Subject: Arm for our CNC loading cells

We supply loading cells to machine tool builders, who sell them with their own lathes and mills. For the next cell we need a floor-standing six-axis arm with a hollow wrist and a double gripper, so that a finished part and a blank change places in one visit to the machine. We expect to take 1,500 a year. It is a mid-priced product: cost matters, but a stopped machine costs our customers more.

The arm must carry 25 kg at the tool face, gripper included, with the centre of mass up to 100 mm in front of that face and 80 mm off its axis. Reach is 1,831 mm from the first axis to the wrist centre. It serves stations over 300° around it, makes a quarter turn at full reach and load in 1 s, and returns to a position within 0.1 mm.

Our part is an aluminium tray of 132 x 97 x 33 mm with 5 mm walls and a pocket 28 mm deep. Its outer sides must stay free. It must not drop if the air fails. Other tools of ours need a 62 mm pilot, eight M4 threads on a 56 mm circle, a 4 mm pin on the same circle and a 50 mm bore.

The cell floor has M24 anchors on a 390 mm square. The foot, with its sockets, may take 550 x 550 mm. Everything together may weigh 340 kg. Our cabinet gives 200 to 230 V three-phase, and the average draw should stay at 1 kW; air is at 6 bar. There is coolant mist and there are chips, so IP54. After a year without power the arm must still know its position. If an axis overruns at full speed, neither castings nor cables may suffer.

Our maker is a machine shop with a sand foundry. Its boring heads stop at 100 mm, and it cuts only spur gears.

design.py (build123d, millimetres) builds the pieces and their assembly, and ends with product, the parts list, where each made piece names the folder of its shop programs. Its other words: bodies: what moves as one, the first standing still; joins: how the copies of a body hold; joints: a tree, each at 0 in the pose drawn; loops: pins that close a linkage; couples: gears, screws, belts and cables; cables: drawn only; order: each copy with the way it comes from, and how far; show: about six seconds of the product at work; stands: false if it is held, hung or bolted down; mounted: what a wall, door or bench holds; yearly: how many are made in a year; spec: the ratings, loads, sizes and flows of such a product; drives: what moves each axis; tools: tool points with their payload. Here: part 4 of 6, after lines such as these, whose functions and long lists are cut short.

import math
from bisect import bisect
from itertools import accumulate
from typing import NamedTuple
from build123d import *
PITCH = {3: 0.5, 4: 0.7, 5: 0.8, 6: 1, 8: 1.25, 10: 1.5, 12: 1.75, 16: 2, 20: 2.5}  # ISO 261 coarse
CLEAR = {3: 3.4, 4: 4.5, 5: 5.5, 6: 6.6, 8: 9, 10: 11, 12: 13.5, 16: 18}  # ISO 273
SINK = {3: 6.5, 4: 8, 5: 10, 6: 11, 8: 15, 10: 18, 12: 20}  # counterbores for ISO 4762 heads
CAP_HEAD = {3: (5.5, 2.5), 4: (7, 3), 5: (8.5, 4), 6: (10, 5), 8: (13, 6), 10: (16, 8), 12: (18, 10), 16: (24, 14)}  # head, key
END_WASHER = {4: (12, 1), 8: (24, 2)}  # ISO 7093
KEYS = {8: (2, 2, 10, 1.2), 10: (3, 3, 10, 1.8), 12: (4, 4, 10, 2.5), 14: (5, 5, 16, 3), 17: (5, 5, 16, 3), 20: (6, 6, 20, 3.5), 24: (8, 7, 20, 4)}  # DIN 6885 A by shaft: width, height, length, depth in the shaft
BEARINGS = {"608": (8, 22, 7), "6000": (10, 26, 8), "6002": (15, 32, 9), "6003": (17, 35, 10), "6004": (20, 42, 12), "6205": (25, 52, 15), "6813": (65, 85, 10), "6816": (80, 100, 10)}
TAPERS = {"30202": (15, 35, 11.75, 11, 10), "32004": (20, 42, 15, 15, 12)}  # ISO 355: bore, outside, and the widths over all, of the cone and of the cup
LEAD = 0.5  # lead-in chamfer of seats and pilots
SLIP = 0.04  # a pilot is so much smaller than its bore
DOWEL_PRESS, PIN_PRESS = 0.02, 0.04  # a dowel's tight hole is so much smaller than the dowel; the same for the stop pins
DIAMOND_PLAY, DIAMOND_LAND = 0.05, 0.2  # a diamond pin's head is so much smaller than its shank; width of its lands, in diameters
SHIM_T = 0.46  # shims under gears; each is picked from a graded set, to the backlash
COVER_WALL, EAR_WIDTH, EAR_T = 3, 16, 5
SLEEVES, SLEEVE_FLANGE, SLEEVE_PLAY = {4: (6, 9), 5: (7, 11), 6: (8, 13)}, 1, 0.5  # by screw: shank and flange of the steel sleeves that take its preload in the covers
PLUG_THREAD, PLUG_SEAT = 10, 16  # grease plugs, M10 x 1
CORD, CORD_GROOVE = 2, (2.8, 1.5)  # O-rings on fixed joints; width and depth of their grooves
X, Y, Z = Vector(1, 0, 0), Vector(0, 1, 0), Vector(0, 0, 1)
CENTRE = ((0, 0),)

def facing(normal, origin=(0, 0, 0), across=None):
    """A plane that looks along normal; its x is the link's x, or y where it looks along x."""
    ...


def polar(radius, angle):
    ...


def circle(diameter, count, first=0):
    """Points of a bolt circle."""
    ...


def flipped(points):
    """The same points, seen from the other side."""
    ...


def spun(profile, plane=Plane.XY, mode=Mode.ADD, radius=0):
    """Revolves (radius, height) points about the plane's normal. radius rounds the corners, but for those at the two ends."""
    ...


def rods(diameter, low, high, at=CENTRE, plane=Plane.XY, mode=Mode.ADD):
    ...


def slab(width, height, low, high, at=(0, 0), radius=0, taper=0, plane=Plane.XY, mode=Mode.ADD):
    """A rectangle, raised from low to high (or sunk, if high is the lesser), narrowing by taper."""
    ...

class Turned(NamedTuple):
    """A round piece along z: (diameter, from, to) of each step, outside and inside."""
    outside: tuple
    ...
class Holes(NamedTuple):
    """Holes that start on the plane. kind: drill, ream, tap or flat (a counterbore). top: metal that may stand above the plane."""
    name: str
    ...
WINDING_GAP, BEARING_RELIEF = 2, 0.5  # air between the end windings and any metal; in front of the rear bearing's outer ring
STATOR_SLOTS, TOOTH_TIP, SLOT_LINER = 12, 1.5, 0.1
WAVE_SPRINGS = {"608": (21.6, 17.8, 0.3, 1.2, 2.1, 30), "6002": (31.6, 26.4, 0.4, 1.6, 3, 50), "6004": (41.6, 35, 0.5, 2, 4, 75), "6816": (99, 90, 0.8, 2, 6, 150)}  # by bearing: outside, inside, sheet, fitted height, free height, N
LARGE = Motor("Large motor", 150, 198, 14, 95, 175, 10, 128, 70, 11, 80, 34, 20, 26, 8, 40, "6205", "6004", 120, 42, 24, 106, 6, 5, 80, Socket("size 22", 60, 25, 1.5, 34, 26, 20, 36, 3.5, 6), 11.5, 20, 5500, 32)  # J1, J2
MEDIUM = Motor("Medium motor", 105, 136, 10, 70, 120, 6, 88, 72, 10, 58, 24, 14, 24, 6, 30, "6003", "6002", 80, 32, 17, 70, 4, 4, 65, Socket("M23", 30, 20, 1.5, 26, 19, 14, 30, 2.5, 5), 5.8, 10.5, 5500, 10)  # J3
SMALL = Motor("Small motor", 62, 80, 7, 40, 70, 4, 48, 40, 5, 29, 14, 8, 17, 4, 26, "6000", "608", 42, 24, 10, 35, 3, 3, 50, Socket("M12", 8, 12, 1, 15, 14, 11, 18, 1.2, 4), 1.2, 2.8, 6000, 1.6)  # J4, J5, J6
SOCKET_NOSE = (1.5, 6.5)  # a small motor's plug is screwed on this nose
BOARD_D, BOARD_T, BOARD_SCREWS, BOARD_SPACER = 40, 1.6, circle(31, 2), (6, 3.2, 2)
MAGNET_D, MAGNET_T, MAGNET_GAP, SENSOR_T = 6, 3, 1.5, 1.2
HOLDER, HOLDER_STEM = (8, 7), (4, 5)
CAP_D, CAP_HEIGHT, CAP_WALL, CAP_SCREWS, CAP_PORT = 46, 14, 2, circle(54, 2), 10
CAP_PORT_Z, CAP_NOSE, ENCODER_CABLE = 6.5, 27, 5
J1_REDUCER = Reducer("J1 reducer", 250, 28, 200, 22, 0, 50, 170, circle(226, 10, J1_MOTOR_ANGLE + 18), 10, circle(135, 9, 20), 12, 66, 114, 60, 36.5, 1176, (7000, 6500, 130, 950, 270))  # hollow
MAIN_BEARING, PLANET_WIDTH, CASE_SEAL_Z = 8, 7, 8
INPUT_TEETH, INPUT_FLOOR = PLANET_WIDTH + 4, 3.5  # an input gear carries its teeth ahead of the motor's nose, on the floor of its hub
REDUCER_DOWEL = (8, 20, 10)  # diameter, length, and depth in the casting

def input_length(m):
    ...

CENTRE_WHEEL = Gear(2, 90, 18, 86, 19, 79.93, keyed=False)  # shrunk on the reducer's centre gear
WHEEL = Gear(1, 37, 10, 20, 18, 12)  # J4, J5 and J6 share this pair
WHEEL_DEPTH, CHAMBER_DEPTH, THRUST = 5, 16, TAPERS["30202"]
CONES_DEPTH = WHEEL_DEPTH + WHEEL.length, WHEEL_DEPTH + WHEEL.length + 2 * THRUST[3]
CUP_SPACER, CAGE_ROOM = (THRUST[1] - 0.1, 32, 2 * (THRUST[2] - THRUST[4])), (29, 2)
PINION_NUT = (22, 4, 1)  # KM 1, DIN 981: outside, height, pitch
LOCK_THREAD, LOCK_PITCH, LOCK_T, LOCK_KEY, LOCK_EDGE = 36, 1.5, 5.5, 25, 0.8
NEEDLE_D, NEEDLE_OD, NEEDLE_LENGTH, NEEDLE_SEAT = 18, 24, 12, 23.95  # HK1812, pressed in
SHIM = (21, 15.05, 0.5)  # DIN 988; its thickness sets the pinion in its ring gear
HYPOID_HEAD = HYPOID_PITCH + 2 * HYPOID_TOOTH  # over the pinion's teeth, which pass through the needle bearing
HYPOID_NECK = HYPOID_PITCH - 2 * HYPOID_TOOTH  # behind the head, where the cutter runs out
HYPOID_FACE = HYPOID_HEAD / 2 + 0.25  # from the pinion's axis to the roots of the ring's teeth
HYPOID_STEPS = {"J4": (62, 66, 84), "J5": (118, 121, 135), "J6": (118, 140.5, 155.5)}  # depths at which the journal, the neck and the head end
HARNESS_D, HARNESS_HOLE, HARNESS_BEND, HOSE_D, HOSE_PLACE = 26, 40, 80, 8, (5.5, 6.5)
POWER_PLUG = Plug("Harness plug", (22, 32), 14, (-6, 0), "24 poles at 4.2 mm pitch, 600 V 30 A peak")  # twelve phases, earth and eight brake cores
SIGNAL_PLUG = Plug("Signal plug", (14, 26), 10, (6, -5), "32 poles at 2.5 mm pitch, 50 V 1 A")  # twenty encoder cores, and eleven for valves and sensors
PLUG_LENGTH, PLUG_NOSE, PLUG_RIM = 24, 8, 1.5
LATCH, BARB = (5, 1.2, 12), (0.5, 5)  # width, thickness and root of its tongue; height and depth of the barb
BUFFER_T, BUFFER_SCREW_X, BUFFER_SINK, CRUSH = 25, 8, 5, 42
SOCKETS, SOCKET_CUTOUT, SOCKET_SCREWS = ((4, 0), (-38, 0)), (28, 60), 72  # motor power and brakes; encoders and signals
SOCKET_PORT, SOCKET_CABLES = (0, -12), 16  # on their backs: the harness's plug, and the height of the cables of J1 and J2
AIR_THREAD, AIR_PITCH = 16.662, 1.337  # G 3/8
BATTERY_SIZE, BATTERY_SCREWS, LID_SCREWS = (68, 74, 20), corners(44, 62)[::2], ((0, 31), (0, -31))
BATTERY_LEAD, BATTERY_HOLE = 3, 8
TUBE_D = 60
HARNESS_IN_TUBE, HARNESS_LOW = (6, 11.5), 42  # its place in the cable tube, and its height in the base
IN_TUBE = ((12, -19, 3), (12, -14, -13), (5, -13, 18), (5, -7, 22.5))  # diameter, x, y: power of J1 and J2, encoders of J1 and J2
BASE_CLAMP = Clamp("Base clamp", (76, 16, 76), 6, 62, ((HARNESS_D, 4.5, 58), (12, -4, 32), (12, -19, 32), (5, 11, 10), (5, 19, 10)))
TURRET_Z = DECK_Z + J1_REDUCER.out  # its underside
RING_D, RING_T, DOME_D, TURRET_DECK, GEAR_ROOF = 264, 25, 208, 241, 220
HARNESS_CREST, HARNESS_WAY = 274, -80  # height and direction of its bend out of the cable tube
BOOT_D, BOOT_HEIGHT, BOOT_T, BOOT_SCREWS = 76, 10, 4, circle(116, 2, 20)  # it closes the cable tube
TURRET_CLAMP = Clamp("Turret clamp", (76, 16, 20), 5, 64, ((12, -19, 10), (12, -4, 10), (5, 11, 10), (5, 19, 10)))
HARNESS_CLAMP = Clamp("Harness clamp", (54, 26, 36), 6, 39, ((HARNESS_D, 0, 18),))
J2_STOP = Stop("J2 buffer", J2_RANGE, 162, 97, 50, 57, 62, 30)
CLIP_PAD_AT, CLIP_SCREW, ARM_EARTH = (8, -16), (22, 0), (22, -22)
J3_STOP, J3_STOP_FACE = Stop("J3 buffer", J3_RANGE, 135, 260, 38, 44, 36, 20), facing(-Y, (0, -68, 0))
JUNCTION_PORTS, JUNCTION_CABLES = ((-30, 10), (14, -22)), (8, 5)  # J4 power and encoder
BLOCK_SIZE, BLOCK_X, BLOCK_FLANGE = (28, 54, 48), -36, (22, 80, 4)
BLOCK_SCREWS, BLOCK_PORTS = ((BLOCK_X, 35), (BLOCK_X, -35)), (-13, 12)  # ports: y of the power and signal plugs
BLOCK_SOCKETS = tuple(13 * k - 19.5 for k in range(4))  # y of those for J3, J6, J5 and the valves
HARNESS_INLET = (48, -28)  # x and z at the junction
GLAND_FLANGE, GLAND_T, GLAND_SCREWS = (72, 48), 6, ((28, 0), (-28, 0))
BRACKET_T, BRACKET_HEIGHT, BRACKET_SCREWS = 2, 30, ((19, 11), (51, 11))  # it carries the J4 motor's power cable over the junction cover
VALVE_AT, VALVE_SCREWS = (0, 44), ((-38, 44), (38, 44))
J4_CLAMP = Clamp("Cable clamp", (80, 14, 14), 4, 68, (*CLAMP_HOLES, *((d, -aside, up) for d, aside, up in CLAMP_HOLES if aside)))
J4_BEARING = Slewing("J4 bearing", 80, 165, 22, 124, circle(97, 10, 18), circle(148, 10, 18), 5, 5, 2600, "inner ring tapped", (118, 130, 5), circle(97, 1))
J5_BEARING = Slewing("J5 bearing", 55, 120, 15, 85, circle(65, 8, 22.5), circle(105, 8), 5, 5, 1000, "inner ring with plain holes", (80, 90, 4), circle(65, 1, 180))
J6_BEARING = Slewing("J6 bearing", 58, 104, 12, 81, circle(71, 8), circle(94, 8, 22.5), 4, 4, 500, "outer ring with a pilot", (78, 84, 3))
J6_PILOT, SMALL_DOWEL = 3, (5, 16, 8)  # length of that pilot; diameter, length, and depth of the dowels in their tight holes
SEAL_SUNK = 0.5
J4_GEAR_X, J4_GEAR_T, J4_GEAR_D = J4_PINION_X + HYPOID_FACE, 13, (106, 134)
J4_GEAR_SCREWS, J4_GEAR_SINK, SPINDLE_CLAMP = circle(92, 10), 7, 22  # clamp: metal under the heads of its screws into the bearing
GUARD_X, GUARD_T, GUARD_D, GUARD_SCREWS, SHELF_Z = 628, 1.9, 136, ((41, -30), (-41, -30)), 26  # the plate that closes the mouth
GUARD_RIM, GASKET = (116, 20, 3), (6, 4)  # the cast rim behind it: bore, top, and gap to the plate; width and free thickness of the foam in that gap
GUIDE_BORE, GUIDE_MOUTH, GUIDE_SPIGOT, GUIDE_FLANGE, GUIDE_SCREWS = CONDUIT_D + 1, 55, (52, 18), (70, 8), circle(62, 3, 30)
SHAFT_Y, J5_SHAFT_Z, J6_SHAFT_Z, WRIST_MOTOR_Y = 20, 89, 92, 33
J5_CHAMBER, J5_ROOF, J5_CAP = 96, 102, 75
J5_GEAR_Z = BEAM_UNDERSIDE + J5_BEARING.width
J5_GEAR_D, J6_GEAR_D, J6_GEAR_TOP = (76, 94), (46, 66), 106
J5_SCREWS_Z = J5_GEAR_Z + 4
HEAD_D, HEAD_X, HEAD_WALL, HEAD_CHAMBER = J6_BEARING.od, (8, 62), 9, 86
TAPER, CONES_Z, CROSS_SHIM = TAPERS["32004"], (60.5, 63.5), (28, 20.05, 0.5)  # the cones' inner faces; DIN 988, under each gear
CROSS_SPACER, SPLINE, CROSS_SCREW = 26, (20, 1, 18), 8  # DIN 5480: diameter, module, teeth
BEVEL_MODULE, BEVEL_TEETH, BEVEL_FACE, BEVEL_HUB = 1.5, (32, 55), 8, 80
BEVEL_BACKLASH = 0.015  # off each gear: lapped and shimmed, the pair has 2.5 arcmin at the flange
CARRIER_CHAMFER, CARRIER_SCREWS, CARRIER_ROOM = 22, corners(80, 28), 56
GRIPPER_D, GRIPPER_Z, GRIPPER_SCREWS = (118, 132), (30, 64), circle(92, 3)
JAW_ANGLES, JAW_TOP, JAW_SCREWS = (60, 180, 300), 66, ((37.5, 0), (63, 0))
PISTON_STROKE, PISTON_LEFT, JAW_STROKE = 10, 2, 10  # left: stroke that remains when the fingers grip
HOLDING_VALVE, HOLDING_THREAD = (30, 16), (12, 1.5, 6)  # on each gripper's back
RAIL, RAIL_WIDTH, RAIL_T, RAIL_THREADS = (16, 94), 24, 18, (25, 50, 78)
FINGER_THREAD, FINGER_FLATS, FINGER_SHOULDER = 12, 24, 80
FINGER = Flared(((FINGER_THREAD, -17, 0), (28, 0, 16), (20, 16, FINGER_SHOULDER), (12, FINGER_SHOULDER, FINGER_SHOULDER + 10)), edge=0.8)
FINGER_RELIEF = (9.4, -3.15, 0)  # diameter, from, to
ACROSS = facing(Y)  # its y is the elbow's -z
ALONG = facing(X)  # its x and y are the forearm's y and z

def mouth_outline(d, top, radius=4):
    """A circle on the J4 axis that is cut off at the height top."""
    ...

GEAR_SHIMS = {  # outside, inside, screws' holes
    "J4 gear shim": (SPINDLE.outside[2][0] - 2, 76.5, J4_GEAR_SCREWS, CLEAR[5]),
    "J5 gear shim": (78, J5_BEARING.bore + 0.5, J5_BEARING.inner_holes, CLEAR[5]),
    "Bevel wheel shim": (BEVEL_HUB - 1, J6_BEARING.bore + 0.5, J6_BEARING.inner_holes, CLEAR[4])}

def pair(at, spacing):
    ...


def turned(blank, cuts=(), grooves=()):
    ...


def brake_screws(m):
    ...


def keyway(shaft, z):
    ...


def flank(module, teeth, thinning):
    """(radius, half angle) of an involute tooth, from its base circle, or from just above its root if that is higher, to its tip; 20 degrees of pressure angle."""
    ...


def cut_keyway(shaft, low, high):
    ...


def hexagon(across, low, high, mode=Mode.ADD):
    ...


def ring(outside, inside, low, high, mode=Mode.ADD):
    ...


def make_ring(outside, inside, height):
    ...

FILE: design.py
def make_bearing_ring(name, outer):
    bore, od, width = BEARINGS[name]
    track, middle = (bore + 0.32 * (od - bore)) / 2 + 0.03 * outer, width / 2
    balls = [(track, middle - 2), (track - 1, middle - 1), (track - 1, middle + 1), (track, middle + 2), (track + 1, middle)]
    with BuildPart() as piece:
        spun((Turned(((od, 0, width),), ((2 * track, 0, width),), 0.3) if outer else Turned(((2 * track, 0, width),), ((bore, 0, width),), 0.3)).profile())
        spun(balls, mode=Mode.ADD if outer else Mode.SUBTRACT)
    return piece.part


def make_shaft_seal(d, od, width):
    """The air side lies on z = 0."""
    r, h = d / 2, (od - d) / 2
    case = [(0.93, 0), (1, 0.1), (1, 0.9), (0.93, 1), (0.76, 1), (0.72, 0.95), (0.72, 0.28)]
    lip = [(0.3, 0.28), (0.25, 0.42), (0.36, 0.6), (0.36, 0.88), (0.23, 0.95), (0, 0.72), (0.205, 0.28), (0.22, 0)]
    with BuildPart() as seal:
        spun([(r + a * h, b * width) for a, b in case] + [(r + a * width, b * width) for a, b in lip])
    return seal.part


def make_o_ring(bore, cord):
    with BuildPart() as seal:
        Torus((bore + cord) / 2, cord / 2)
    return seal.part


def make_taper_ring(size, outer):
    """The cone carries the rollers; the cup's back lies on z = 0."""
    bore, od, width, cone_width, cup_width = TAPERS[size]
    r, h, face = bore / 2, (od - bore) / 2, width - cone_width
    small, large, rib = r + 0.63 * h, r + 0.86 * h, r + 0.45 * h
    cup = [(small, 0), (od / 2 - 0.6, 0), (od / 2, 0.6), (od / 2, cup_width), (large, cup_width)]
    rollers = [(r, face), (r + 0.27 * h, face), (r + 0.3 * h, 1.5), (small + (large - small) * 1.5 / cup_width - 0.03, 1.5), (large - 0.03, cup_width), (rib, cup_width + 1), (rib, width), (r + 0.6, width), (r, width - 0.6)]
    with BuildPart() as piece:
        spun(cup if outer else rollers)
    return piece.part


def make_pinion_nut():
    outside, height, _ = PINION_NUT
    with BuildPart() as nut:
        spun([(WHEEL.bore / 2, 0), (outside / 2 - 2.5, 0), (outside / 2, 1.4), (outside / 2, height), (WHEEL.bore / 2, height)])
        with BuildSketch():
            with PolarLocations(outside / 2, 4):
                Rectangle(4, 3)
        extrude(amount=height, mode=Mode.SUBTRACT)
    return nut.part


def make_wave_spring(bearing):
    """As fitted, with three waves."""
    outside, inside, sheet, height, _, _ = WAVE_SPRINGS[bearing]
    wave = (height - sheet) / 2
    rims = [Edge.make_spline([Vector(*polar(d / 2, a), wave + wave * math.cos(math.radians(3 * a))) for a in range(0, 360, 10)], periodic=True) for d in (inside, outside)]
    with BuildPart() as spring:
        add(Solid.extrude(Face.make_surface_from_curves(*rims), Z * sheet))
    return spring.part


def make_magnet_holder():
    """The magnet's face is flush with z = 0."""
    (d, length), (stem, deep) = HOLDER, HOLDER_STEM
    return turned(Turned(((stem, -length - deep, -length), (d, -length, 0)), edge=0.3), [Holes("magnet", Plane.XY, CENTRE, "flat", MAGNET_D + 0.1, MAGNET_T)])


def make_grommet(cable, hole, wall):
    """It grips a wall from z = 0 to wall, and flares toward z = 0, where the cable bends."""
    r, lip = hole / 2, hole / 2 + min(2, hole / 10)
    with BuildPart() as grommet:
        spun([(cable / 2, wall), (r - min(1.5, (hole - cable) / 4), -2), (lip - 0.6, -2), (lip, 0), (r, 0), (r, wall), (lip, wall), (lip, wall + 1.5), (cable / 2 + 1.5, wall + 5), (cable / 2, wall + 5)])
    return grommet.part


def make_encoder_socket():
    """It fills the encoder cap's port, with a lip on each side of the wall."""
    inner, outer, plane, low = CAP_D / 2 - CAP_WALL - 0.8, CAP_D / 2 + 0.1, facing(-Y), BOARD_SPACER[2] + BOARD_T + 0.1
    with BuildPart() as socket:
        slab(CAP_PORT + 1, CAP_PORT + 1 - low, 1 - inner, -inner, at=(0, (CAP_PORT + 1 + low) / 2), plane=plane)
        slab(CAP_PORT - 0.6, CAP_PORT, -inner, -outer, at=(0, CAP_PORT / 2), plane=plane)
        slab(CAP_PORT + 3, CAP_PORT + 2, -outer, -outer - 1.5, at=(0, CAP_PORT / 2 + 1), plane=plane)
        rods(ENCODER_CABLE + 4, -CAP_NOSE, -outer, ((0, CAP_PORT_Z),), plane)
        rods(ENCODER_CABLE, -CAP_NOSE, 0, ((0, CAP_PORT_Z),), plane, Mode.SUBTRACT)
    return socket.part


CLIP_AXIS, CLIP_LEGS, CLIP_WIDTH = HARNESS_D / 2 + 2.3, 1.8, 14.4  # height of the harness's middle; thickness of the two legs


def make_harness_clip():
    with BuildPart() as clip:
        slab(CLIP_SCREW[0] + 6, 12, 0, CLIP_LEGS, at=(CLIP_SCREW[0] / 2 + 3, 0))
        rods(2 * CLIP_AXIS - 0.2, -CLIP_WIDTH / 2, CLIP_WIDTH / 2, ((0, CLIP_AXIS),), facing(-Y))
        rods(HARNESS_D, -8, 8, ((0, CLIP_AXIS),), facing(-Y), Mode.SUBTRACT)
        rods(5.3, 0, CLIP_LEGS, (CLIP_SCREW,), mode=Mode.SUBTRACT)
    return clip.part


TERMINAL_T, TERMINAL_WIRE = 1, (21.8, 0, 3.4)


def make_earth_terminal():
    with BuildPart() as terminal:
        rods(9.5, 0, TERMINAL_T)
        slab(10, 4.8, 0, TERMINAL_T, at=(5, 0))
        rods(6.7, 8.3, TERMINAL_WIRE[0], (TERMINAL_WIRE[1:],), ALONG)
        rods(5.3, 0, TERMINAL_T, mode=Mode.SUBTRACT)
    return terminal.part

def make_cable_gland():
    with BuildPart() as gland:
        slab(*GLAND_FLANGE, 0, GLAND_T, radius=GLAND_FLANGE[1] / 2 - 2)
        spun([(0, GLAND_T), (HARNESS_HOLE / 2, GLAND_T), (HARNESS_HOLE / 2 - 1, 17), (HARNESS_D / 2 + 2, 21), (0, 21)])
        rods(HARNESS_D, 0, 21, mode=Mode.SUBTRACT)
        rods(CLEAR[5], 0, GLAND_T, GLAND_SCREWS, mode=Mode.SUBTRACT)
    return gland.part


def make_plug(p):
    """Its nose points to -z. The latch is a tongue in its narrow side, with a barb at its tip and a rib for the thumb."""
    (width, thickness, root), edge = LATCH, p.nose[1] / 2
    with BuildPart() as plug:
        slab(*p.size, 0, PLUG_LENGTH, radius=4)
        slab(*p.nose, 0, -PLUG_NOSE, radius=2.5)
        slab(width + 1, 2 * (thickness + 1), -PLUG_NOSE, root, at=(0, edge), mode=Mode.SUBTRACT)
        with BuildSketch(Plane.YZ):
            Polygon((edge - thickness, root), (edge - thickness, -PLUG_NOSE), (edge, -PLUG_NOSE), (edge + BARB[0], -BARB[1]), (edge, -BARB[1]), (edge, 1), (edge + 2.5, 2), (edge + 2.5, 5), (edge, 6), (edge, root), align=None)
        extrude(amount=width / 2, both=True)
    return plug.part


def cut_port(p, plane):
    slab(*(side + 0.1 for side in p.nose), 0, -PLUG_NOSE - 0.5, radius=2.5, plane=plane, mode=Mode.SUBTRACT)
    slab(LATCH[0] + 0.4, 2 * BARB[0] + 0.2, 0.05 - BARB[1], -PLUG_NOSE - 0.5, at=(0, p.nose[1] / 2), plane=plane, mode=Mode.SUBTRACT)


def make_clamp(c):
    width, thickness, height = c.size
    with BuildPart() as clamp:
        slab(width, thickness, 0, height, radius=5)
        for d, x, up in c.holes:
            rods(d, -thickness, thickness, ((x, up),), facing(-Y), Mode.SUBTRACT)
        rods(CLEAR[c.screw], 0, height, c.screws, mode=Mode.SUBTRACT)
    return clamp.part


def make_cable_boot():
    """The cables turn in its greased lips; the harness is already bending where it passes."""
    bend = Vector(*HARNESS_IN_TUBE, HARNESS_CREST - HARNESS_BEND - TURRET_DECK) + Vector(*polar(HARNESS_BEND, HARNESS_WAY))
    with BuildPart() as boot:
        spun([(0, 4), (TUBE_D / 2 + 2, 4), (TUBE_D / 2 + 3, 0), (BOOT_D / 2, 0), (BOOT_D / 2, BOOT_HEIGHT - 3), (BOOT_D / 2 - 3, BOOT_HEIGHT), (0, BOOT_HEIGHT)])
        with BuildSketch():
            SlotCenterPoint((0, 0), BOOT_SCREWS[0], 14)
            Circle(BOOT_D / 2 - 2, mode=Mode.SUBTRACT)
        extrude(amount=BOOT_T)
        rods(CLEAR[5], 0, BOOT_T, BOOT_SCREWS, mode=Mode.SUBTRACT)
        for d, x, y in IN_TUBE:
            rods(d, 0, BOOT_HEIGHT, ((x, y),), mode=Mode.SUBTRACT)
        with Locations(Plane(bend, -Z, Vector(*polar(1, HARNESS_WAY + 90)))):
            Torus(HARNESS_BEND, HARNESS_D / 2, mode=Mode.SUBTRACT)
    return boot.part


def make_cable_bracket():
    """It lies on the junction cover."""
    (first, y), (last, _) = BRACKET_SCREWS
    eye = facing(X, (first - 10, JUNCTION_PORTS[0][1], BRACKET_HEIGHT))
    with BuildPart() as bracket:
        slab(last - first + 18, 14, 0, BRACKET_T, at=((first + last) / 2 - 1, y))
        slab(14, BRACKET_HEIGHT, 0, BRACKET_T, at=(y - JUNCTION_PORTS[0][1], -BRACKET_HEIGHT / 2), plane=eye)
        rods(16, -3, BRACKET_T + 3, plane=eye)
        rods(JUNCTION_CABLES[0], -3, BRACKET_T + 3, plane=eye, mode=Mode.SUBTRACT)
        rods(CLEAR[4], 0, BRACKET_T, BRACKET_SCREWS, mode=Mode.SUBTRACT)
    return bracket.part


def make_conduit_guide():
    """Its flange lies on z = 0, and its bell opens toward the wrist."""
    (spigot, length), (flange, t), r, mouth = GUIDE_SPIGOT, GUIDE_FLANGE, GUIDE_BORE / 2, GUIDE_MOUTH / 2
    end = -GUARD_T - length
    with BuildPart() as guide:
        with BuildSketch(Plane.XZ):
            with BuildLine():
                Polyline((mouth, t), (flange / 2, t), (flange / 2, 0), (spigot / 2, 0), (spigot / 2, end), (r + 1, end), (r, end + 3), (r, end + 7))
                TangentArc((r, end + 7), (mouth, t), tangent=(0, 1))
            make_face()
        revolve(axis=Axis.Z)
        rods(CLEAR[3], 0, t, GUIDE_SCREWS, mode=Mode.SUBTRACT)
    return guide.part


def make_guard_gasket():
    """At its free thickness."""
    width, thickness = GASKET
    with BuildPart() as gasket:
        extrude(mouth_outline(GUARD_D - 2, SHELF_Z - 1, width + 2), -thickness)
        extrude(mouth_outline(GUARD_D - 2 - 2 * width, SHELF_Z - 1 - width, 2), -thickness, mode=Mode.SUBTRACT)
    return gasket.part


def make_grease_plug():
    with BuildPart() as plug:
        spun([(0, -8), (PLUG_THREAD / 2, -8), (PLUG_THREAD / 2, 0), (7, 0), (7, 2.5), (6.5, 3), (0, 3)])
        hexagon(5, -2, 3, Mode.SUBTRACT)
    return plug.part


def make_buffer(stop):
    """Its back lies on x = 0."""
    with BuildPart() as buffer:
        slab(stop.length, stop.width, 0, BUFFER_T, at=(-stop.length / 2, 0), radius=5)
        rods(CLEAR[4], 0, BUFFER_T, stop.screws, mode=Mode.SUBTRACT)
        rods(SINK[4], BUFFER_T - BUFFER_SINK, BUFFER_T, stop.screws, mode=Mode.SUBTRACT)
    return buffer.part


def make_eye_bolt():
    """DIN 580, M10."""
    with BuildPart() as bolt:
        spun([(0, -17), (5, -17), (5, 0), (12.5, 0), (12.5, 3), (6, 8), (0, 8)])
        with Locations(Location((0, 0, 22.5), (90, 0, 0))):
            Torus(17.5, 5)
    return bolt.part


def make_sealing_cap():
    with BuildPart() as cap:
        spun([(0, 0), (J5_CAP / 2, 0), (J5_CAP / 2, -7), (J5_CAP / 2 - 1, -7), (J5_CAP / 2 - 1, -2), (0, -2)])
    return cap.part


# ---------------------------------------------------------------- Bought units
def stator_slots(m, liner=0):
    """They widen outward, between parallel teeth. With liner: the room for the copper."""
    with BuildSketch() as slots:
        Circle(m.stator / 2 - m.yoke - liner)
        Circle(m.air_gap / 2 + TOOTH_TIP + liner, mode=Mode.SUBTRACT)
        with PolarLocations(m.stator / 4, STATOR_SLOTS, 180 / STATOR_SLOTS):
            Rectangle(m.stator / 2, m.tooth + 2 * liner, mode=Mode.SUBTRACT)
    return slots.sketch


def make_stator_stack(m):
    with BuildPart() as stack:
        ring(m.stator, m.air_gap, 0, m.stack)
        extrude(stator_slots(m), m.stack, dir=Z, mode=Mode.SUBTRACT)
    return stack.part


def make_stator_winding(m):
    with BuildPart() as winding:
        for low in (-m.winding, m.stack):
            ring(m.stator - 3 - 2 * WINDING_GAP, m.air_gap + 1, low, low + m.winding)
        extrude(stator_slots(m, SLOT_LINER), m.stack, dir=Z)
    return winding.part


def make_rotor(m):
    with BuildPart() as rotor:
        ring(m.air_gap - 1.2, m.core, 0, m.stack)
        with BuildSketch():
            with PolarLocations(m.air_gap / 2, 10):  # between the magnets
                Rectangle(5, 1.5)
        extrude(amount=m.stack, mode=Mode.SUBTRACT)
    return rotor.part


def brake_sizes(m):
    """Thickness of the steel plates and of the friction disc, and the diameter of the hub."""
    return m.brake_length / 10, m.brake_length / 8, m.brake_bore + 2 * KEYS[m.brake_bore][1] + 1


def make_brake_body(m):
    """Friction plate, sleeves, spring-loaded armature and coil."""
    plate, disc, hub = brake_sizes(m)
    with BuildPart() as brake:
        ring(m.brake, hub + 1, 0, plate)
        ring(m.brake, hub + 1, plate + disc + 0.1, 2 * plate + disc)
        ring(m.brake, hub + 1, 2 * plate + disc + 0.2, m.brake_length)
        rods(m.brake_screw + 2.5, 0, m.brake_length, brake_screws(m))
        rods(CLEAR[m.brake_screw], 0, m.brake_length, brake_screws(m), mode=Mode.SUBTRACT)
    return brake.part


def make_brake_disc(m):
    plate, disc, hub = brake_sizes(m)
    with BuildPart() as rotor:
        ring(m.brake_pcd - m.brake_screw - 4, hub - 1, plate + 0.05, plate + disc + 0.05)
        ring(hub, m.brake_bore, 0, KEYS[m.brake_bore][2] + 4)
        cut_keyway(m.brake_bore, 0, m.brake_length)
    return rotor.part


def plug_outlet(s):
    """Where the cable leaves a right-angled plug, along -x."""
    return facing(-X, (-s.reach, 0, s.height - s.tail / 2 - 1))


def make_motor_socket(s):
    """Right-angled, with its plug in."""
    with BuildPart() as socket:
        spun([(0, -1), (s.thread / 2 - 2, -1), (s.thread / 2 - 2, -s.stub), (s.thread / 2, -s.stub), (s.thread / 2, 0), (s.body / 2, 0), (s.body / 2, s.height - 2), (s.body / 2 - 2, s.height), (0, s.height)])
        rods(s.tail, -s.reach, 0, plane=plug_outlet(s))
    return socket.part


def make_small_motor_socket():
    s, (collar, tip) = SMALL.socket, SOCKET_NOSE
    return turned(Turned(((s.thread, -s.stub, 0), (s.body, 0, collar), (s.thread, collar, tip)), edge=0.3), [Holes("terminals' room", facing(-Z, (0, 0, -s.stub)), CENTRE, "flat", s.thread - 3, s.stub - 1)])


def make_motor_plug(angled):
    s, (collar, tip) = SMALL.socket, SOCKET_NOSE
    with BuildPart() as plug:
        rods(s.body, collar, s.height)
        if angled:
            rods(s.tail, -s.reach, 0, plane=plug_outlet(s))
        rods(s.thread, collar, tip + 0.5, mode=Mode.SUBTRACT)
    return plug.part


def reducer_inside(r):
    """Diameters of the case's bore, of the main bearings' seats, of the crankshafts and of the carrier's posts."""
    return r.output + 8, r.output - 8, round(r.cranks / 7), round(r.cranks / 4)


def make_reducer_case(r):
    bore = reducer_inside(r)[0]
    with BuildPart() as case:
        spun(Turned(((r.od, -r.flange, 0), (r.spigot, 0, r.back)), ((bore, -r.flange, r.back),)).profile())
        ring(r.spigot + 2, r.spigot - 2 * CORD_GROOVE[1], CASE_SEAL_Z - CORD_GROOVE[0] / 2, CASE_SEAL_Z + CORD_GROOVE[0] / 2, Mode.SUBTRACT)
        rods(6, MAIN_BEARING - r.flange, r.deep - 2, circle(bore - 2, r.pins))
        rods(CLEAR[r.case_screw], -r.flange, 0, r.case_holes, mode=Mode.SUBTRACT)
        rods(SINK[r.case_screw], -r.flange, r.case_screw + 1 - r.flange, r.case_holes, mode=Mode.SUBTRACT)
        rods(REDUCER_DOWEL[0] + DOWEL_PRESS, -REDUCER_DOWEL[2] - 2, 0, r.case_pin, mode=Mode.SUBTRACT)
    return case.part


def make_reducer_carrier(r):
    _, seat, crank, post = reducer_inside(r)
    with BuildPart() as carrier:
        spun(Turned(((r.output, -r.out, -r.flange - 0.1), (seat - 0.06, -r.flange - 0.1, MAIN_BEARING - r.flange)), ((r.bore, -r.out, MAIN_BEARING - r.flange),)).profile())
        rods(post, MAIN_BEARING - r.flange, r.deep - 2, circle(r.cranks, 3, 60))
        ring(seat - 0.06, r.bore, *r.plate)
        if r is J1_REDUCER:
            _, od, width = BEARINGS["6813"]
            rods(od, r.plate[1] - width, r.plate[1], mode=Mode.SUBTRACT)
            rods(od - 8, *r.plate, mode=Mode.SUBTRACT)
        rods(crank, 4 - r.flange, r.plate[1], circle(r.cranks, 3), mode=Mode.SUBTRACT)
        rods(r.out_screw, -r.out, 2 * r.out_screw - 2 - r.out, r.out_holes, mode=Mode.SUBTRACT)
        rods(REDUCER_DOWEL[0] + DOWEL_PRESS, -r.out, REDUCER_DOWEL[2] + 2 - r.out, r.out_pin, mode=Mode.SUBTRACT)
    return carrier.part


def disc_thickness(r):
    return (r.flange + r.deep - MAIN_BEARING - 2) / 2 - 0.6


def make_cycloid_disc(r):
    bore, _, crank, post = reducer_inside(r)
    lobes = r.pins - 1
    with BuildPart() as disc:
        with BuildSketch():
            with BuildLine():
                for k in range(2 * lobes):
                    turn = 180 / lobes
                    ThreePointArc(polar(bore / 2 - 6, k * turn), polar(bore / 2 - 6 + (-1) ** k * 1.6, (k + 0.5) * turn), polar(bore / 2 - 6, (k + 1) * turn))
            make_face()
        extrude(amount=disc_thickness(r))
        rods(r.bore + 3, 0, r.flange, mode=Mode.SUBTRACT)
        rods(crank + 5, 0, r.flange, circle(r.cranks, 3), mode=Mode.SUBTRACT)
        rods(post + 4, 0, r.flange, circle(r.cranks, 3, 60), mode=Mode.SUBTRACT)
    return disc.part


def make_crankshaft(r):
    """With its eccentrics' roller cages and its planet gear, drawn to the pitch circle."""
    crank = reducer_inside(r)[2]
    with BuildPart() as shaft:
        rods(crank, 4 - r.flange, r.planets[1])
        rods(crank + 5, MAIN_BEARING + 0.1 - r.flange, r.deep - 2.1)
        rods(r.cranks - r.sun - 1, *r.planets)
    return shaft.part


def make_main_bearing(r):
    bore, seat = reducer_inside(r)[:2]
    return make_ring(bore, seat, MAIN_BEARING)


def make_centre_gear():
    """It runs in a bearing at each end: its teeth stand on the lower one, and its wheel's hub lies under the upper."""
    r, (journal, _, width), top = J1_REDUCER, BEARINGS["6813"], GEAR_ROOF + BEARINGS["6816"][2] - TURRET_Z
    low, seat = r.plate[1] - width, GEAR_ROOF - CENTRE_WHEEL.length - TURRET_Z
    return turned(Turned(((journal, low, r.plate[1]), (r.sun, r.plate[1], seat - 3), (CENTRE_WHEEL.hub, seat - 3, seat), (BEARINGS["6816"][0], seat, top)), ((TUBE_D + 1, low, top),)))


def make_input_gear(r, m):
    """Its teeth are drawn to the pitch circle."""
    floor, length = INPUT_TEETH + INPUT_FLOOR, input_length(m)
    with BuildPart() as gear:
        spun(Turned(((r.sun, 0, INPUT_TEETH), (m.nose + 12, INPUT_TEETH, length)), ((CLEAR[m.end_screw], 0, floor), (m.nose, floor, length)), 0.3).profile())
        cut_keyway(m.nose, floor, length)
    return gear.part


def make_slewing_ring(b, outer):
    p, h, c = b.pitch / 2, b.width / 7, b.width / 2
    with BuildPart() as piece:
        if outer:
            spun([(p + 0.25, 0.3), (p + 1.5, 0.3), (p + 1.5, 0), (b.od / 2 - LEAD, 0), (b.od / 2, LEAD), (b.od / 2, b.width - 1), (b.od / 2 - LEAD, b.width - LEAD), (p + 0.25, b.width - LEAD), (p + 0.25, c + h), (p + 0.25 + h, c), (p + 0.25, c - h)])
            if b is J6_BEARING:
                pilot = (HEAD_CHAMBER - SLIP) / 2
                spun([(p + 0.25, 0.3), (p + 0.25, -J6_PILOT), (pilot - LEAD, -J6_PILOT), (pilot, LEAD - J6_PILOT), (pilot, 0.3)])
            rods(CLEAR[b.outer_screw], 0, b.width, b.outer_holes, mode=Mode.SUBTRACT)
            rods(CAP_HEAD[b.outer_screw][0] + 0.6, b.width - b.outer_screw - 1, b.width, b.outer_holes, mode=Mode.SUBTRACT)
        else:
            spun([(b.bore / 2, 0), (p - 0.25, 0), (p - 0.25, c - h), (p + 0.2, c - h), (p + 0.2 + h, c), (p + 0.2, c + h), (p - 0.25, c + h), (p - 0.25, b.width), (b.bore / 2, b.width)])
            rods(b.inner_screw if b is J4_BEARING else CLEAR[b.inner_screw], 0, b.width, b.inner_holes, mode=Mode.SUBTRACT)
            if b.dowel:
                rods(SMALL_DOWEL[0] + DOWEL_PRESS, b.width - 10, b.width, b.dowel, mode=Mode.SUBTRACT)
        ring(b.seal[1], b.seal[0], b.width - SEAL_SUNK - b.seal[2] - 0.4 * (not outer), b.width, Mode.SUBTRACT)
    return piece.part


WHEEL_KEY_DEPTH, PINION_END = WHEEL_DEPTH + 9, WHEEL_DEPTH - PINION_NUT[1] - 0.2


def make_hypoid_pinion(joint):
    """Lapped with its ring gear, and drawn over the tips of its teeth; z runs in from the face of the spur chamber."""
    (journal, neck, head), seat, shoulder = HYPOID_STEPS[joint], CONES_DEPTH[0] + 0.5, CONES_DEPTH[1] + SHIM[2]
    blank = Turned(((WHEEL.bore - 0.01, PINION_END, seat), (THRUST[0], seat, shoulder), (NEEDLE_D - 0.04, shoulder, journal), (HYPOID_NECK, journal, neck), (HYPOID_HEAD, neck, head)), edge=0.3)
    return turned(blank, [keyway(WHEEL.bore, WHEEL_KEY_DEPTH)])


def make_j4_ring_gear():
    """Like the other two, it is drawn to the roots of its teeth."""
    with BuildPart() as gear:
        (inner, outer), t = (d / 2 for d in J4_GEAR_D), J4_GEAR_T
        spun([(38, 1), (inner - 1, 1), (inner, 0), (outer, 0), (outer, t), (38, t)])
        rods(CLEAR[5], 0, t, J4_GEAR_SCREWS, mode=Mode.SUBTRACT)
        rods(SINK[5], 0, J4_GEAR_SINK, J4_GEAR_SCREWS, mode=Mode.SUBTRACT)
    return gear.part


def make_j5_ring_gear():
    with BuildPart() as gear:
        (inner, outer), low, face = (d / 2 for d in J5_GEAR_D), J5_GEAR_Z + SHIM_T, J5_SHAFT_Z - HYPOID_FACE
        spun([(J5_BEARING.bore / 2, low), (41, low), (41, low + 1), (outer, low + 1), (outer, face), (inner, face), (inner - 0.5, face - 2), (J5_BEARING.bore / 2, face - 2)])
        rods(CLEAR[5], low, face, J5_BEARING.inner_holes, mode=Mode.SUBTRACT)
        rods(9.2, J5_SCREWS_Z, face, J5_BEARING.inner_holes, mode=Mode.SUBTRACT)
    return gear.part


CROSS_SHOULDER, CROSS_HUB = CONES_Z[0] - TAPER[2] - CROSS_SHIM[2], CONES_Z[1] + TAPER[2] + CROSS_SHIM[2]
CROSS_TOP = J6_GEAR_TOP - 5.5  # the washer's seat; the shaft ends 0.5 under it


def spline(low, high, play=0, mode=Mode.ADD):
    """The cross shaft's teeth, with straight flanks."""
    d, module, teeth = SPLINE
    tip, root = d / 2 - 0.1 * module + play, d / 2 - 1.1 * module + play
    with BuildSketch(Plane.XY.offset(low)) as outline:
        Polygon(*(polar(r, (k + share) * 360 / teeth) for k in range(teeth) for r, share in ((root, -0.35), (tip, -0.17), (tip, 0.17), (root, 0.35))), align=None)
    extrude(outline.sketch, high - low, dir=Z, mode=mode)


def make_j6_ring_gear():
    with BuildPart() as gear:
        (inner, outer), face, recess = (d / 2 for d in J6_GEAR_D), J6_SHAFT_Z + HYPOID_FACE, END_WASHER[CROSS_SCREW][0] / 2 + 0.5
        spun([(0, CROSS_HUB), (14.5, CROSS_HUB), (14.5, face - 5), (19, face + 1.5), (inner - 1, face + 1.5), (inner, face), (outer, face), (outer, J6_GEAR_TOP), (recess, J6_GEAR_TOP), (recess, CROSS_TOP), (0, CROSS_TOP)])
        spline(CROSS_HUB, CROSS_TOP, 0.02, Mode.SUBTRACT)
    return gear.part


def bevel_teeth(teeth, mate, first):
    """Adds straight bevel teeth on their root cone, about z with the apex at the origin; gives the point under the root's heel, its radius as X."""
    m, angle = BEVEL_MODULE, math.atan2(teeth, mate)
    length, virtual = m * math.hypot(teeth, mate) / 2, teeth / math.cos(angle)
    pitch, toe = m * virtual / 2, 1 - BEVEL_FACE / length
    side = flank(m, virtual, BEVEL_BACKLASH * m)
    side = [(pitch - 1.4 * m, side[0][1]), side[0], side[2], side[3], side[4]]

    def heel(r, a):
        up = r - pitch
        radius, turn = length * math.sin(angle) + up * math.cos(angle), a / math.cos(angle)
        return Vector(radius, radius * math.tan(turn), length * math.cos(angle) - up * math.sin(angle))

    outline = [heel(r, a) for r, a in side] + [heel(r, -a) for r, a in side[::-1]]
    tooth = Solid.make_loft([Wire.make_polygon([p * k for p in outline]) for k in (toe + 0.004, 0.996)], ruled=True)
    root, back = heel(pitch - 1.25 * m, 0), heel(pitch - 1.9 * m, 0)
    spun([(0, back.Z * toe), (back.X * toe, back.Z * toe), (root.X * toe, root.Z * toe), (root.X, root.Z), (back.X, back.Z), (0, back.Z)])
    with PolarLocations(0, teeth, first):
        add(tooth)
    return back


def make_bevel_pinion():
    """In one piece with the cross shaft on the J5 axis."""
    with BuildPart() as pinion:
        back = bevel_teeth(*BEVEL_TEETH, 0)
        rods(CROSS_SHIM[0], back.Z, CROSS_SHOULDER)
        rods(TAPER[0], CROSS_SHOULDER, CROSS_HUB - 1)
        spline(CROSS_HUB - 1, CROSS_TOP - 0.5)
        rods(CROSS_SCREW, CROSS_TOP - 17, CROSS_TOP, mode=Mode.SUBTRACT)
    return pinion.part


BEVEL_SEAT = HEAD_X[1] - SHIM_T


def make_bevel_wheel():
    with BuildPart() as wheel:
        back = bevel_teeth(*BEVEL_TEETH[::-1], 90 + 180 / BEVEL_TEETH[1])
        spun([(0, back.Z), (back.X, back.Z), (BEVEL_HUB / 2, back.Z + 2), (BEVEL_HUB / 2, BEVEL_SEAT), (0, BEVEL_SEAT)])
        rods(J6_BEARING.bore, 0, BEVEL_SEAT, mode=Mode.SUBTRACT)
        rods(4, BEVEL_SEAT - 13, BEVEL_SEAT, J6_BEARING.inner_holes, mode=Mode.SUBTRACT)
    return wheel.part


SOCKET_BACK = -18


def make_base_socket(plug):
    """A rectangular socket with its contacts, and a port in its back for one of the harness's plugs."""
    width, height = SOCKET_CUTOUT
    with BuildPart() as socket:
        slab(38, SOCKET_SCREWS + 12, 0, 4, radius=5)
        slab(width - 1, height - 1, SOCKET_BACK, 0, radius=2)
        slab(width + 4, height + 1, 4, 24, radius=4)
        slab(width - 2, height - 5, 12, 24, radius=2, mode=Mode.SUBTRACT)
        rods(2, 12, 20, [(x, 7 * k - 21) for x in (-8, 0, 8) for k in range(7)])
        rods(CLEAR[4], 0, 4, pair((0, 0), SOCKET_SCREWS), mode=Mode.SUBTRACT)
        cut_port(plug, facing(-Z, (*SOCKET_PORT, SOCKET_BACK)))
    return socket.part


def make_air_inlet():
    with BuildPart() as inlet:
        hexagon(22, 0, 14)
        rods(AIR_THREAD, -22, 0)
        rods(HOSE_D, -22, 14, mode=Mode.SUBTRACT)
    return inlet.part


CELL_D, CELL_LENGTH = 14.5, 50.5


def make_battery_box():
    with BuildPart() as box:
        slab(*BATTERY_SIZE[:2], 0, BATTERY_SIZE[2], radius=3)
        slab(4 * CELL_D + 4, CELL_LENGTH, 2.7, BATTERY_SIZE[2], mode=Mode.SUBTRACT)
        rods(CLEAR[4], 0, 4, BATTERY_SCREWS, mode=Mode.SUBTRACT)
        rods(SINK[4], 4, BATTERY_SIZE[2], BATTERY_SCREWS, mode=Mode.SUBTRACT)
        rods(4, BATTERY_SIZE[2] - 10, BATTERY_SIZE[2], LID_SCREWS, mode=Mode.SUBTRACT)
        rods(BATTERY_HOLE + 2, 0, 3, mode=Mode.SUBTRACT)
    return box.part


def make_battery_lid():
    with BuildPart() as lid:
        slab(*BATTERY_SIZE[:2], 0, 2, radius=3)
        slab(4 * CELL_D, 30, 3.3 + CELL_D - BATTERY_SIZE[2], 0)
        rods(CLEAR[4], 0, 2, LID_SCREWS, mode=Mode.SUBTRACT)
    return lid.part


def block_port(y):
    return facing(X, (BLOCK_X + BLOCK_SIZE[0] / 2, y, HARNESS_INLET[1]))


def make_harness_block():
    """The harness's two plugs go into its side; underneath it has a socket for each of three motors and for the valves."""
    length, width, depth = BLOCK_SIZE
    with BuildPart() as block:
        slab(length, width, -depth, 0, at=(BLOCK_X, 0), radius=2)
        slab(*BLOCK_FLANGE[:2], 0, BLOCK_FLANGE[2], at=(BLOCK_X, 0), radius=4)
        rods(CLEAR[4], 0, BLOCK_FLANGE[2], BLOCK_SCREWS, mode=Mode.SUBTRACT)
        for plug, y in zip((POWER_PLUG, SIGNAL_PLUG), BLOCK_PORTS):
            cut_port(plug, block_port(y))
        for y in BLOCK_SOCKETS:
            slab(length - 4, 11, -depth, 3 - depth, at=(BLOCK_X, y), mode=Mode.SUBTRACT)
    return block.part


def make_valve_block():
    with BuildPart() as block:
        slab(88, 26, 0, 6, at=VALVE_AT, radius=3)
        slab(60, 26, 6, 30, at=VALVE_AT, radius=2)
        for x in (-15, 15):
            slab(18, 24, 30, 86, at=(x, VALVE_AT[1]), radius=2)
            slab(16, 20, 86, 112, at=(x, VALVE_AT[1]), radius=4)
        slab(56, 16, 6, 30, at=(0, VALVE_AT[1] + 20), radius=2)  # regulator and pressure switch
        rods(13, 30, 52, ((-15, VALVE_AT[1] + 20), (15, VALVE_AT[1] + 20)))
        rods(CLEAR[4], 0, 6, VALVE_SCREWS, mode=Mode.SUBTRACT)
    return block.part


# The gripper's piston drives each base jaw by a pin in a slanted slot.
PISTON_D, PISTON_Z, PISTON_T, STEM_D = 76, 6, 8, 44
JAW_Z, JAW_WIDTH, JAW_REACH, JAW_PIN = 44, 20, (31, 70), (14, 50)  # the pin's radius and height


def make_gripper_body():
    with BuildPart() as gripper:
        spun(Turned(((CARRIER_ROOM - SLIP, -3, 0), (GRIPPER_D[0], 0, GRIPPER_Z[0]), (GRIPPER_D[1], *GRIPPER_Z)), edge=1.5).profile())
        rods(PISTON_D, PISTON_Z, PISTON_Z + PISTON_T + PISTON_STROKE, mode=Mode.SUBTRACT)
        rods(STEM_D + 0.1, PISTON_Z, GRIPPER_Z[1] - 2, mode=Mode.SUBTRACT)
        for angle in JAW_ANGLES:
            way = Plane.XY.rotated((0, 0, angle))
            slab(52, JAW_WIDTH + 8.1, JAW_Z - 0.05, JAW_Z + 8.05, at=(44, 0), plane=way, mode=Mode.SUBTRACT)
            slab(52, JAW_WIDTH + 0.1, JAW_Z, GRIPPER_Z[1], at=(44, 0), plane=way, mode=Mode.SUBTRACT)
        rods(CLEAR[6], 0, GRIPPER_Z[1], GRIPPER_SCREWS, mode=Mode.SUBTRACT)
        rods(SINK[6], 40, GRIPPER_Z[1], GRIPPER_SCREWS, mode=Mode.SUBTRACT)
        for x, y in circle(GRIPPER_D[0] - 2, 6, 30):  # slots for the jaw sensors
            rods(5, 2, GRIPPER_Z[0] - 2, ((x, y),), mode=Mode.SUBTRACT)
        for angle in JAW_ANGLES:  # plugged side ports, and the screws of the cover over the wedge
            rods(8, GRIPPER_D[0] / 2 - 2, GRIPPER_D[0], ((-12, 15), (12, 15)), facing(Vector(*polar(1, angle + 60)), across=Vector(*polar(1, angle + 150))), Mode.SUBTRACT)
            rods(7, GRIPPER_Z[1] - 1, GRIPPER_Z[1], (polar(30, angle + 60),), mode=Mode.SUBTRACT)
        rods(HOLDING_THREAD[0], -3, HOLDING_THREAD[2] - 2, mode=Mode.SUBTRACT)
    return gripper.part


def make_holding_valve():
    d, _, length = HOLDING_THREAD
    return turned(Turned(((d, -length, 0), (HOLDING_VALVE[0], 0, HOLDING_VALVE[1])), edge=1))


def make_gripper_piston():
    low, slope = PISTON_Z + PISTON_LEFT, math.degrees(math.atan2(PISTON_STROKE, JAW_STROKE))
    with BuildPart() as piston:
        rods(PISTON_D - 0.06, low, low + PISTON_T)
        rods(STEM_D, low, JAW_PIN[1] + 3)
        for angle in JAW_ANGLES:
            slab(25, 6.1, JAW_PIN[1] - 16, JAW_PIN[1] + 4, at=(14.5, 0), plane=Plane.XY.rotated((0, 0, angle)), mode=Mode.SUBTRACT)
            with BuildSketch(Plane((0, 0, 0), Vector(*polar(1, angle)), Vector(*polar(1, angle - 90)))) as slot:
                with Locations(Location(JAW_PIN, slope)):
                    SlotOverall(28, 4.06)
            extrude(slot.sketch, 5.2, both=True, mode=Mode.SUBTRACT)
    return piston.part


def make_gripper_jaw():
    length, middle = JAW_REACH[1] - JAW_REACH[0], sum(JAW_REACH) / 2
    with BuildPart() as jaw:
        slab(length, JAW_WIDTH + 8, JAW_Z, JAW_Z + 8, at=(middle, 0))
        slab(length, JAW_WIDTH, JAW_Z, JAW_TOP, at=(middle, 0))
        slab(JAW_REACH[0] - JAW_PIN[0] + 3, 6, JAW_PIN[1] - 3, JAW_PIN[1] + 3, at=((JAW_REACH[0] + JAW_PIN[0] - 3) / 2, 0))
        rods(4, -5, 5, flipped([JAW_PIN]), ACROSS)
        rods(5, JAW_TOP - 12, JAW_TOP, JAW_SCREWS, mode=Mode.SUBTRACT)
    return jaw.part


# ---------------------------------------------------------------- Pieces, copies and the order of assembly
WHITE, DARK, STEEL = "#ecebe4 paint", "#2a2c2f paint", "steel"
PIECES, PLACES, BODIES, JOINS = {}, {}, {"base": []}, []
JOINTS, COUPLES, LOOPS, DRIVES, TERMINALS = [], [], [], [], {}


def made(name, material, finish, **more):
    PIECES[name] = {"folder": name.lower().replace(" ", "_"), "material": material, "finish": finish, **more}
    return name


def bought(name, sold_as, finish=STEEL, material=None, grams=None, **more):
    PIECES[name] = {"bought": sold_as, "finish": finish, **({"material": material} if material else {}), **({"grams": grams} if grams else {}), **more}
    return name


def thread(d, at, start, end, male=False, pitch=None):
    return [{"male": male, "d": d, "pitch": pitch or PITCH[d], "from": [x, y, start], "to": [x, y, end]} for x, y in at]


def point(place, at=(0, 0, 0)):
    return [round(v, 4) for v in (place * Pos(*at)).position]


def heading(place, way=Z):
    return [round(v, 6) for v in ((place * Pos(way)).position - place.position).normalized()]


def copy(piece, body_name, place, join=None, to=None):
    """Places one copy of a piece on a body, and gives its name."""
    PLACES.setdefault(piece, []).append(place)
    name = f"{piece}-{len(PLACES[piece])}"
    BODIES.setdefault(body_name, []).append(name)
    if join:
        JOINS.append([name, to, join])
    return name


def hinge(name, on, moves, place, way=Z, limits=None, pose=0):
    JOINTS.append({"name": name, "type": "hinge", "on": on, "moves": moves, "at": point(place), "axis": heading(place, way), **({"range": [v - pose for v in limits]} if limits else {})})

# Screws are of class 12.9 and go in with threadlocker, as do the pinion nuts and the bearing lock rings; plugs, and the faces between housings that have no O-ring, get a liquid sealant
class Stage:
    """A group that is built aside, around its first piece."""

    def __init__(self, name, *first):
        self.name, self.steps = name, [{"put": list(first)}] if first else []

    def put(self, names, place, way, travel, **more):
        """The copies come in from way, which is given in the frame place."""
        self.steps.append({"put": [names] if isinstance(names, str) else list(names), "from": heading(place, way), "travel": travel, **more})
        return names

    def fit(self, piece, body_name, place, way, travel, join=None, to=None, **more):
        return self.put(copy(piece, body_name, place, join, to), place, way, travel, **more)

    def add(self, stage, place, way, travel):
        self.steps.append({"group": stage.name, "steps": stage.steps})
        self.put("@" + stage.name, place, way, travel)

    def put_aside(self, names, place, *moves):
        """The copies come in by several straight moves, given from their place outward."""
        self.steps.append({"put": names, "path": [[round(v * move.length, 2) for v in heading(place, move)] for move in moves]})

    def screws(self, d, length, body_name, place, at=CENTRE, button=False, travel=None, aside=None):
        """The heads bear on the plane z = 0 of place. aside: where they come from, if something stands over them."""
        piece = bought(f"{'Button screw' if button else 'Screw'} M{d}x{length}", f"{'ISO7380' if button else 'ISO4762'} M{d}x{length}", "zinc steel" if button else "blackened steel")
        names = [copy(piece, body_name, place * Pos(x, y)) for x, y in at]
        self.put_aside(names, place, Z * (length + 2), aside) if aside else self.put(names, place, Z, travel or length + 2)

    def cover_screws(self, d, length, body_name, place, at, thickness=EAR_T, button=False):
        sleeve = bought(f"Sleeve M{d}x{thickness}", f"flanged steel sleeve (compression limiter) M{d} x {thickness}", "zinc steel", "steel C45")
        self.put([copy(sleeve, body_name, place * Pos(x, y)) for x, y in at], place, Z, thickness + 2)
        self.screws(d, length, body_name, place * Pos(0, 0, thickness + SLEEVE_FLANGE), at, button)

    def nuts(self, d, body_name, place, at=CENTRE, travel=12):
        self.put([copy(bought(f"Nut M{d}", f"ISO4032 M{d}", "zinc steel"), body_name, place * Pos(x, y)) for x, y in at], place, Z, travel)

    def clamp(self, c, length, body_name, place, travel):
        self.fit(c.name, body_name, place, Z, travel)
        self.screws(c.screw, length, body_name, place * Pos(0, 0, c.size[2]), c.screws, travel=length + travel)

    def buffers(self, stop, body_name, frame, face):
        for seat in stop.seats(face):
            self.fit(stop.name, body_name, frame * seat.location, Z, BUFFER_T + 5)
            self.screws(4, 30, body_name, frame * seat.offset(BUFFER_T - BUFFER_SINK).location, stop.screws)

    def o_ring(self, bore, body_name, place, way, travel):
        self.fit(bought(f"O-ring {bore:g}x{CORD}", f"ORING {bore:g}x{CORD}", "black rubber"), body_name, place, way, travel)

    def face_ring(self, bore, body_name, place, travel=10):
        """An O-ring in a groove that is sunk from the plane z = 0 of place."""
        self.o_ring(bore, body_name, place * Pos(0, 0, CORD / 2 - CORD_GROOVE[1]), Z, travel)

    def plugs(self, body_name, place, at):
        self.put([copy("Grease plug", body_name, place * Pos(x, y)) for x, y in at], place, Z, 12)

    def key(self, shaft, z, body_name, place, to):
        width, height, length, depth = KEYS[shaft]
        piece = bought(f"Key {width}x{height}x{length}", f"parallel key DIN 6885 A {width} x {height} x {length}", material="steel C45")
        self.fit(piece, body_name, place * Plane((shaft / 2 - depth, 0, z), Z, X).location, Z, height + 2, "press", to)

    def dowels(self, sizes, body_name, place, at, to, travel=None):
        """Pressed into holes that are sunk from the plane z = 0 of place."""
        d, length, depth = sizes
        piece = bought(f"Dowel {d}x{length}", f"ISO2338 {d}x{length}")
        self.put([copy(piece, body_name, place * Pos(x, y, -depth), "press", to) for x, y in at], place, Z, travel or depth + 4)

    def diamond_pin(self, sizes, body_name, place, at, to, travel=None):
        """As a dowel; it gives way toward the origin of place, where a pilot or a round dowel sets the piece."""
        (d, length, depth), ((x, y),) = sizes, at
        piece = bought(f"Diamond pin {d}x{length}", f"hardened and ground dowel pin {d} m6 x {length}, ISO 8734, with a diamond head of {d - DIAMOND_PLAY}", "ground steel", "bearing steel 100Cr6")
        self.fit(piece, body_name, place * Pos(x, y, -depth) * Rot(0, 0, math.degrees(math.atan2(y, x))), Z, travel or depth + 4, "press", to)

    def end_screw(self, d, body_name, place, button=False):
        """A large washer and a screw on a shaft's end; z of place points away from the shaft."""
        od, t = END_WASHER[d]
        self.fit(bought(f"End washer M{d}", f"large washer ISO 7093 M{d}, {od} x {t}", "zinc steel", "mild steel S235"), body_name, place, Z, 12)
        self.screws(d, 2 * d, body_name, place * Pos(0, 0, t), button=button or d < 6)

    def bearing(self, size, fixed, turning, place, way, travel, seat=None, shaft=None):
        kind = "tapered roller bearing" if size in TAPERS else "thin section ball bearing" if size.startswith("68") else None
        sold_as = "{} {}, {} x {} x {}".format(kind, size, *{**BEARINGS, **TAPERS}[size][:3]) if kind else f"BEARING {size}"
        sides = ("outer", fixed, seat), ("inner", turning, shaft)
        return self.put([copy(bought(f"Bearing {size} {side} ring", sold_as, "ground steel", "bearing steel 100Cr6"), on, place, to and "press", to) for side, on, to in sides], place, way, travel)

    def seal(self, d, od, width, body_name, place, way, seat, travel=15):
        piece = bought(f"Shaft seal {d}x{od}x{width}", f"rotary shaft seal {d} x {od} x {width}, type A, nbr", "black rubber", "rubber NBR")
        return self.fit(piece, body_name, place, way, travel, "press", seat)

    def grommet(self, cable, hole, wall, body_name, place, to):
        piece = bought(f"Grommet {cable}x{hole}x{wall:g}", f"slit rubber grommet for {cable} mm, in a hole of {hole} and a wall of {wall:g}", "black rubber", "rubber EPDM")
        return self.fit(piece, body_name, place, Z, wall + 4, "snap", to)


OVER = Rot(180, 0, 0)  # turns a frame over: z and y change sign
for name, material, finish in (
        ("Base plate", "mild steel S235", DARK), ("Base", "cast iron", DARK), ("Connector plate", "mild steel S235", "zinc steel"), ("Cable tube", "steel C45", STEEL),
        ("Turret", "ductile iron", WHITE), ("Lower arm", "ductile iron", WHITE), ("Arm cable cover", "steel DC01", WHITE), ("Elbow housing", "aluminium A356", WHITE),
        ("Shoulder cover", "ABS", "#ecebe4 plastic"), ("J3 motor cover", "ABS", "#ecebe4 plastic"), ("J2 hub cap", "ABS", "#ecebe4 plastic"), ("J3 hub cap", "ABS", "#ecebe4 plastic"),
        ("J4 motor cover", "ABS", "#16171a plastic"), ("Junction cover", "ABS", "#16171a plastic"), ("Valve cover", "ABS", "#e0282e plastic"), ("Encoder cap", "ABS", "#e0282e plastic"),
        ("J4 spindle", "alloy steel 42CrMo4", STEEL), ("J4 gear case", "aluminium 6061-T6", "aluminium"), ("J4 motor plate", "aluminium 6061-T6", "aluminium"),
        ("Forearm", "aluminium A356", WHITE), ("Mouth guard", "steel DC01", "black paint"), ("Hatch cover", "steel DC01", WHITE), ("Wrist motor plate", "aluminium 6061-T6", DARK), ("Wrist beam", "aluminium A356", DARK),
        ("Head", "aluminium A356", DARK), ("J5 cartridge", "steel C45", "blackened steel"), ("Tool flange", "steel C45", "blackened steel"),
        ("Tool adapter", "aluminium 6061-T6", "#c9b48a anodised aluminium"), ("Gripper carrier", "aluminium 6061-T6", "#55585d anodised aluminium"),
        ("Jaw rail", "alloy steel 42CrMo4", "nickel"), ("Finger", "alloy steel 42CrMo4", "nickel"), ("Encoder board", "FR4", "green"),
        ("Bearing lock ring", "steel C45", "blackened steel"), ("Stop pin", "steel C45", "blackened steel"), ("Outrigger", "mild steel S235", WHITE),
        *((shim, "steel DC01", STEEL) for shim in GEAR_SHIMS),
        *((gear, "case-hardening steel 16MnCr5", STEEL) for gear in ("Centre wheel", "J1 pinion", "Spur wheel", "Spur pinion"))):
    made(name, material, finish)
PIECES["Forearm"]["inside"] = "black paint"
PIECES["Finger"]["threads"] = thread(FINGER_THREAD, CENTRE, FINGER_RELIEF[1], FINGER.outside[0][1], True)
PIECES["Jaw rail"]["threads"] = thread(FINGER_THREAD, [(x, 0) for x in RAIL_THREADS], RAIL_T, 0)
PIECES["Bearing lock ring"]["threads"] = thread(LOCK_THREAD, CENTRE, 0, LOCK_T, True, LOCK_PITCH)
bought("Workpiece", "the customer's pocketed workpiece, 132 x 97 x 33", "#d8232f anodised aluminium", "aluminium 6061-T6", prop=True)
bought("Cable gland", f"split cable gland with flange, for {HARNESS_D} mm in a hole of {HARNESS_HOLE}", "black plastic", "PA6")
for plug in (POWER_PLUG, SIGNAL_PLUG):
    bought(plug.name, f"keyed latching plug, {plug.sold_as}", "black plastic", "PA6-GF30 V0")
for clamp in (J4_CLAMP, BASE_CLAMP, TURRET_CLAMP, HARNESS_CLAMP):
    bought(clamp.name, f"split cable clamp for {', '.join(str(d) for d, _, _ in sorted(clamp.holes, reverse=True))} mm", "black plastic", "PA6")
bought("Grease plug", "screw plug DIN 908 M10 x 1", "zinc steel", "mild steel S235", threads=thread(PLUG_THREAD, CENTRE, 0, -8, True, 1))
bought("Encoder magnet", f"MAGNET {MAGNET_D}x{MAGNET_T}", "nickel")
bought("Magnet holder", f"aluminium holder for a diametral encoder magnet of {MAGNET_D} mm, with a stem of {HOLDER_STEM[0]} mm", "aluminium", "aluminium 6061-T6")
bought("Board spacer", "round spacer M3 x 2, bore 3.2, outside 6, nylon", "white plastic", "PA6")
bought("Encoder socket", f"keyed five-pole socket in a rubber frame, for a port of {CAP_PORT} x {CAP_PORT}, with a short lead", "black rubber", "rubber EPDM")
bought("Needle bearing", "drawn cup needle bearing HK1812, 18 x 24 x 12", "ground steel", "bearing steel 100Cr6", 13)
bought("Shim ring", "shim ring 15 x 21 x 0.5, steel, DIN 988", STEEL, "steel C45")
bought("Cross shaft shim", "shim ring 20 x 28 x 0.5, steel, DIN 988", STEEL, "steel C45")
bought("Cup spacer", "ground spacer ring {1} x {0:g} x {2}, matched to a pair of tapered roller bearings".format(*CUP_SPACER), "ground steel", "bearing steel 100Cr6")
bought("Pinion nut", "shaft lock nut KM 1, M12 x 1, DIN 981", "blackened steel", "steel C45", threads=thread(WHEEL.bore, CENTRE, 0, PINION_NUT[1], pitch=PINION_NUT[2]))
bought("Earth terminal", "insulated earth lug M5 for 6 mm2", "tin", "copper", 1.6)
for stop, grams in ((J2_STOP, 210), (J3_STOP, 110)):
    bought(stop.name, f"crush buffer of aluminium honeycomb on a steel foot, {stop.force} kN over {stop.stroke} mm", "black paint", "aluminium 6061-T6", grams)
for m, grams in ((LARGE, 150), (MEDIUM, 70), (SMALL, 10)):
    s = m.socket
    threads = thread(s.thread, CENTRE, 0, -s.stub, True, s.pitch) + (thread(s.thread, CENTRE, *SOCKET_NOSE, True, s.pitch) if m is SMALL else [])
    bought(f"{m.name} socket", f"keyed motor connector {s.size}, 3 phases, earth and brake, 630 V {s.amps} A", "nickel", "zinc", grams, threads=threads)
for kind in ("Angled", "Straight"):
    bought(f"{kind} motor plug", f"{kind.lower()} keyed motor plug {s.size}, 630 V {s.amps} A", "black plastic", "PA6-GF30 V0", threads=thread(s.thread, CENTRE, SOCKET_NOSE[0], SOCKET_NOSE[1] + 0.5, pitch=s.pitch))
PLUGS = {}


def wave_spring(name, bearing):
    sold_as = "wave spring washer for bearing {}, {} x {} x {}, {} N".format({"6002": "6201"}.get(bearing, bearing), *WAVE_SPRINGS[bearing][:3], WAVE_SPRINGS[bearing][5])
    return bought(f"{name} wave spring", sold_as, "blackened steel", "spring steel", flexible=True)
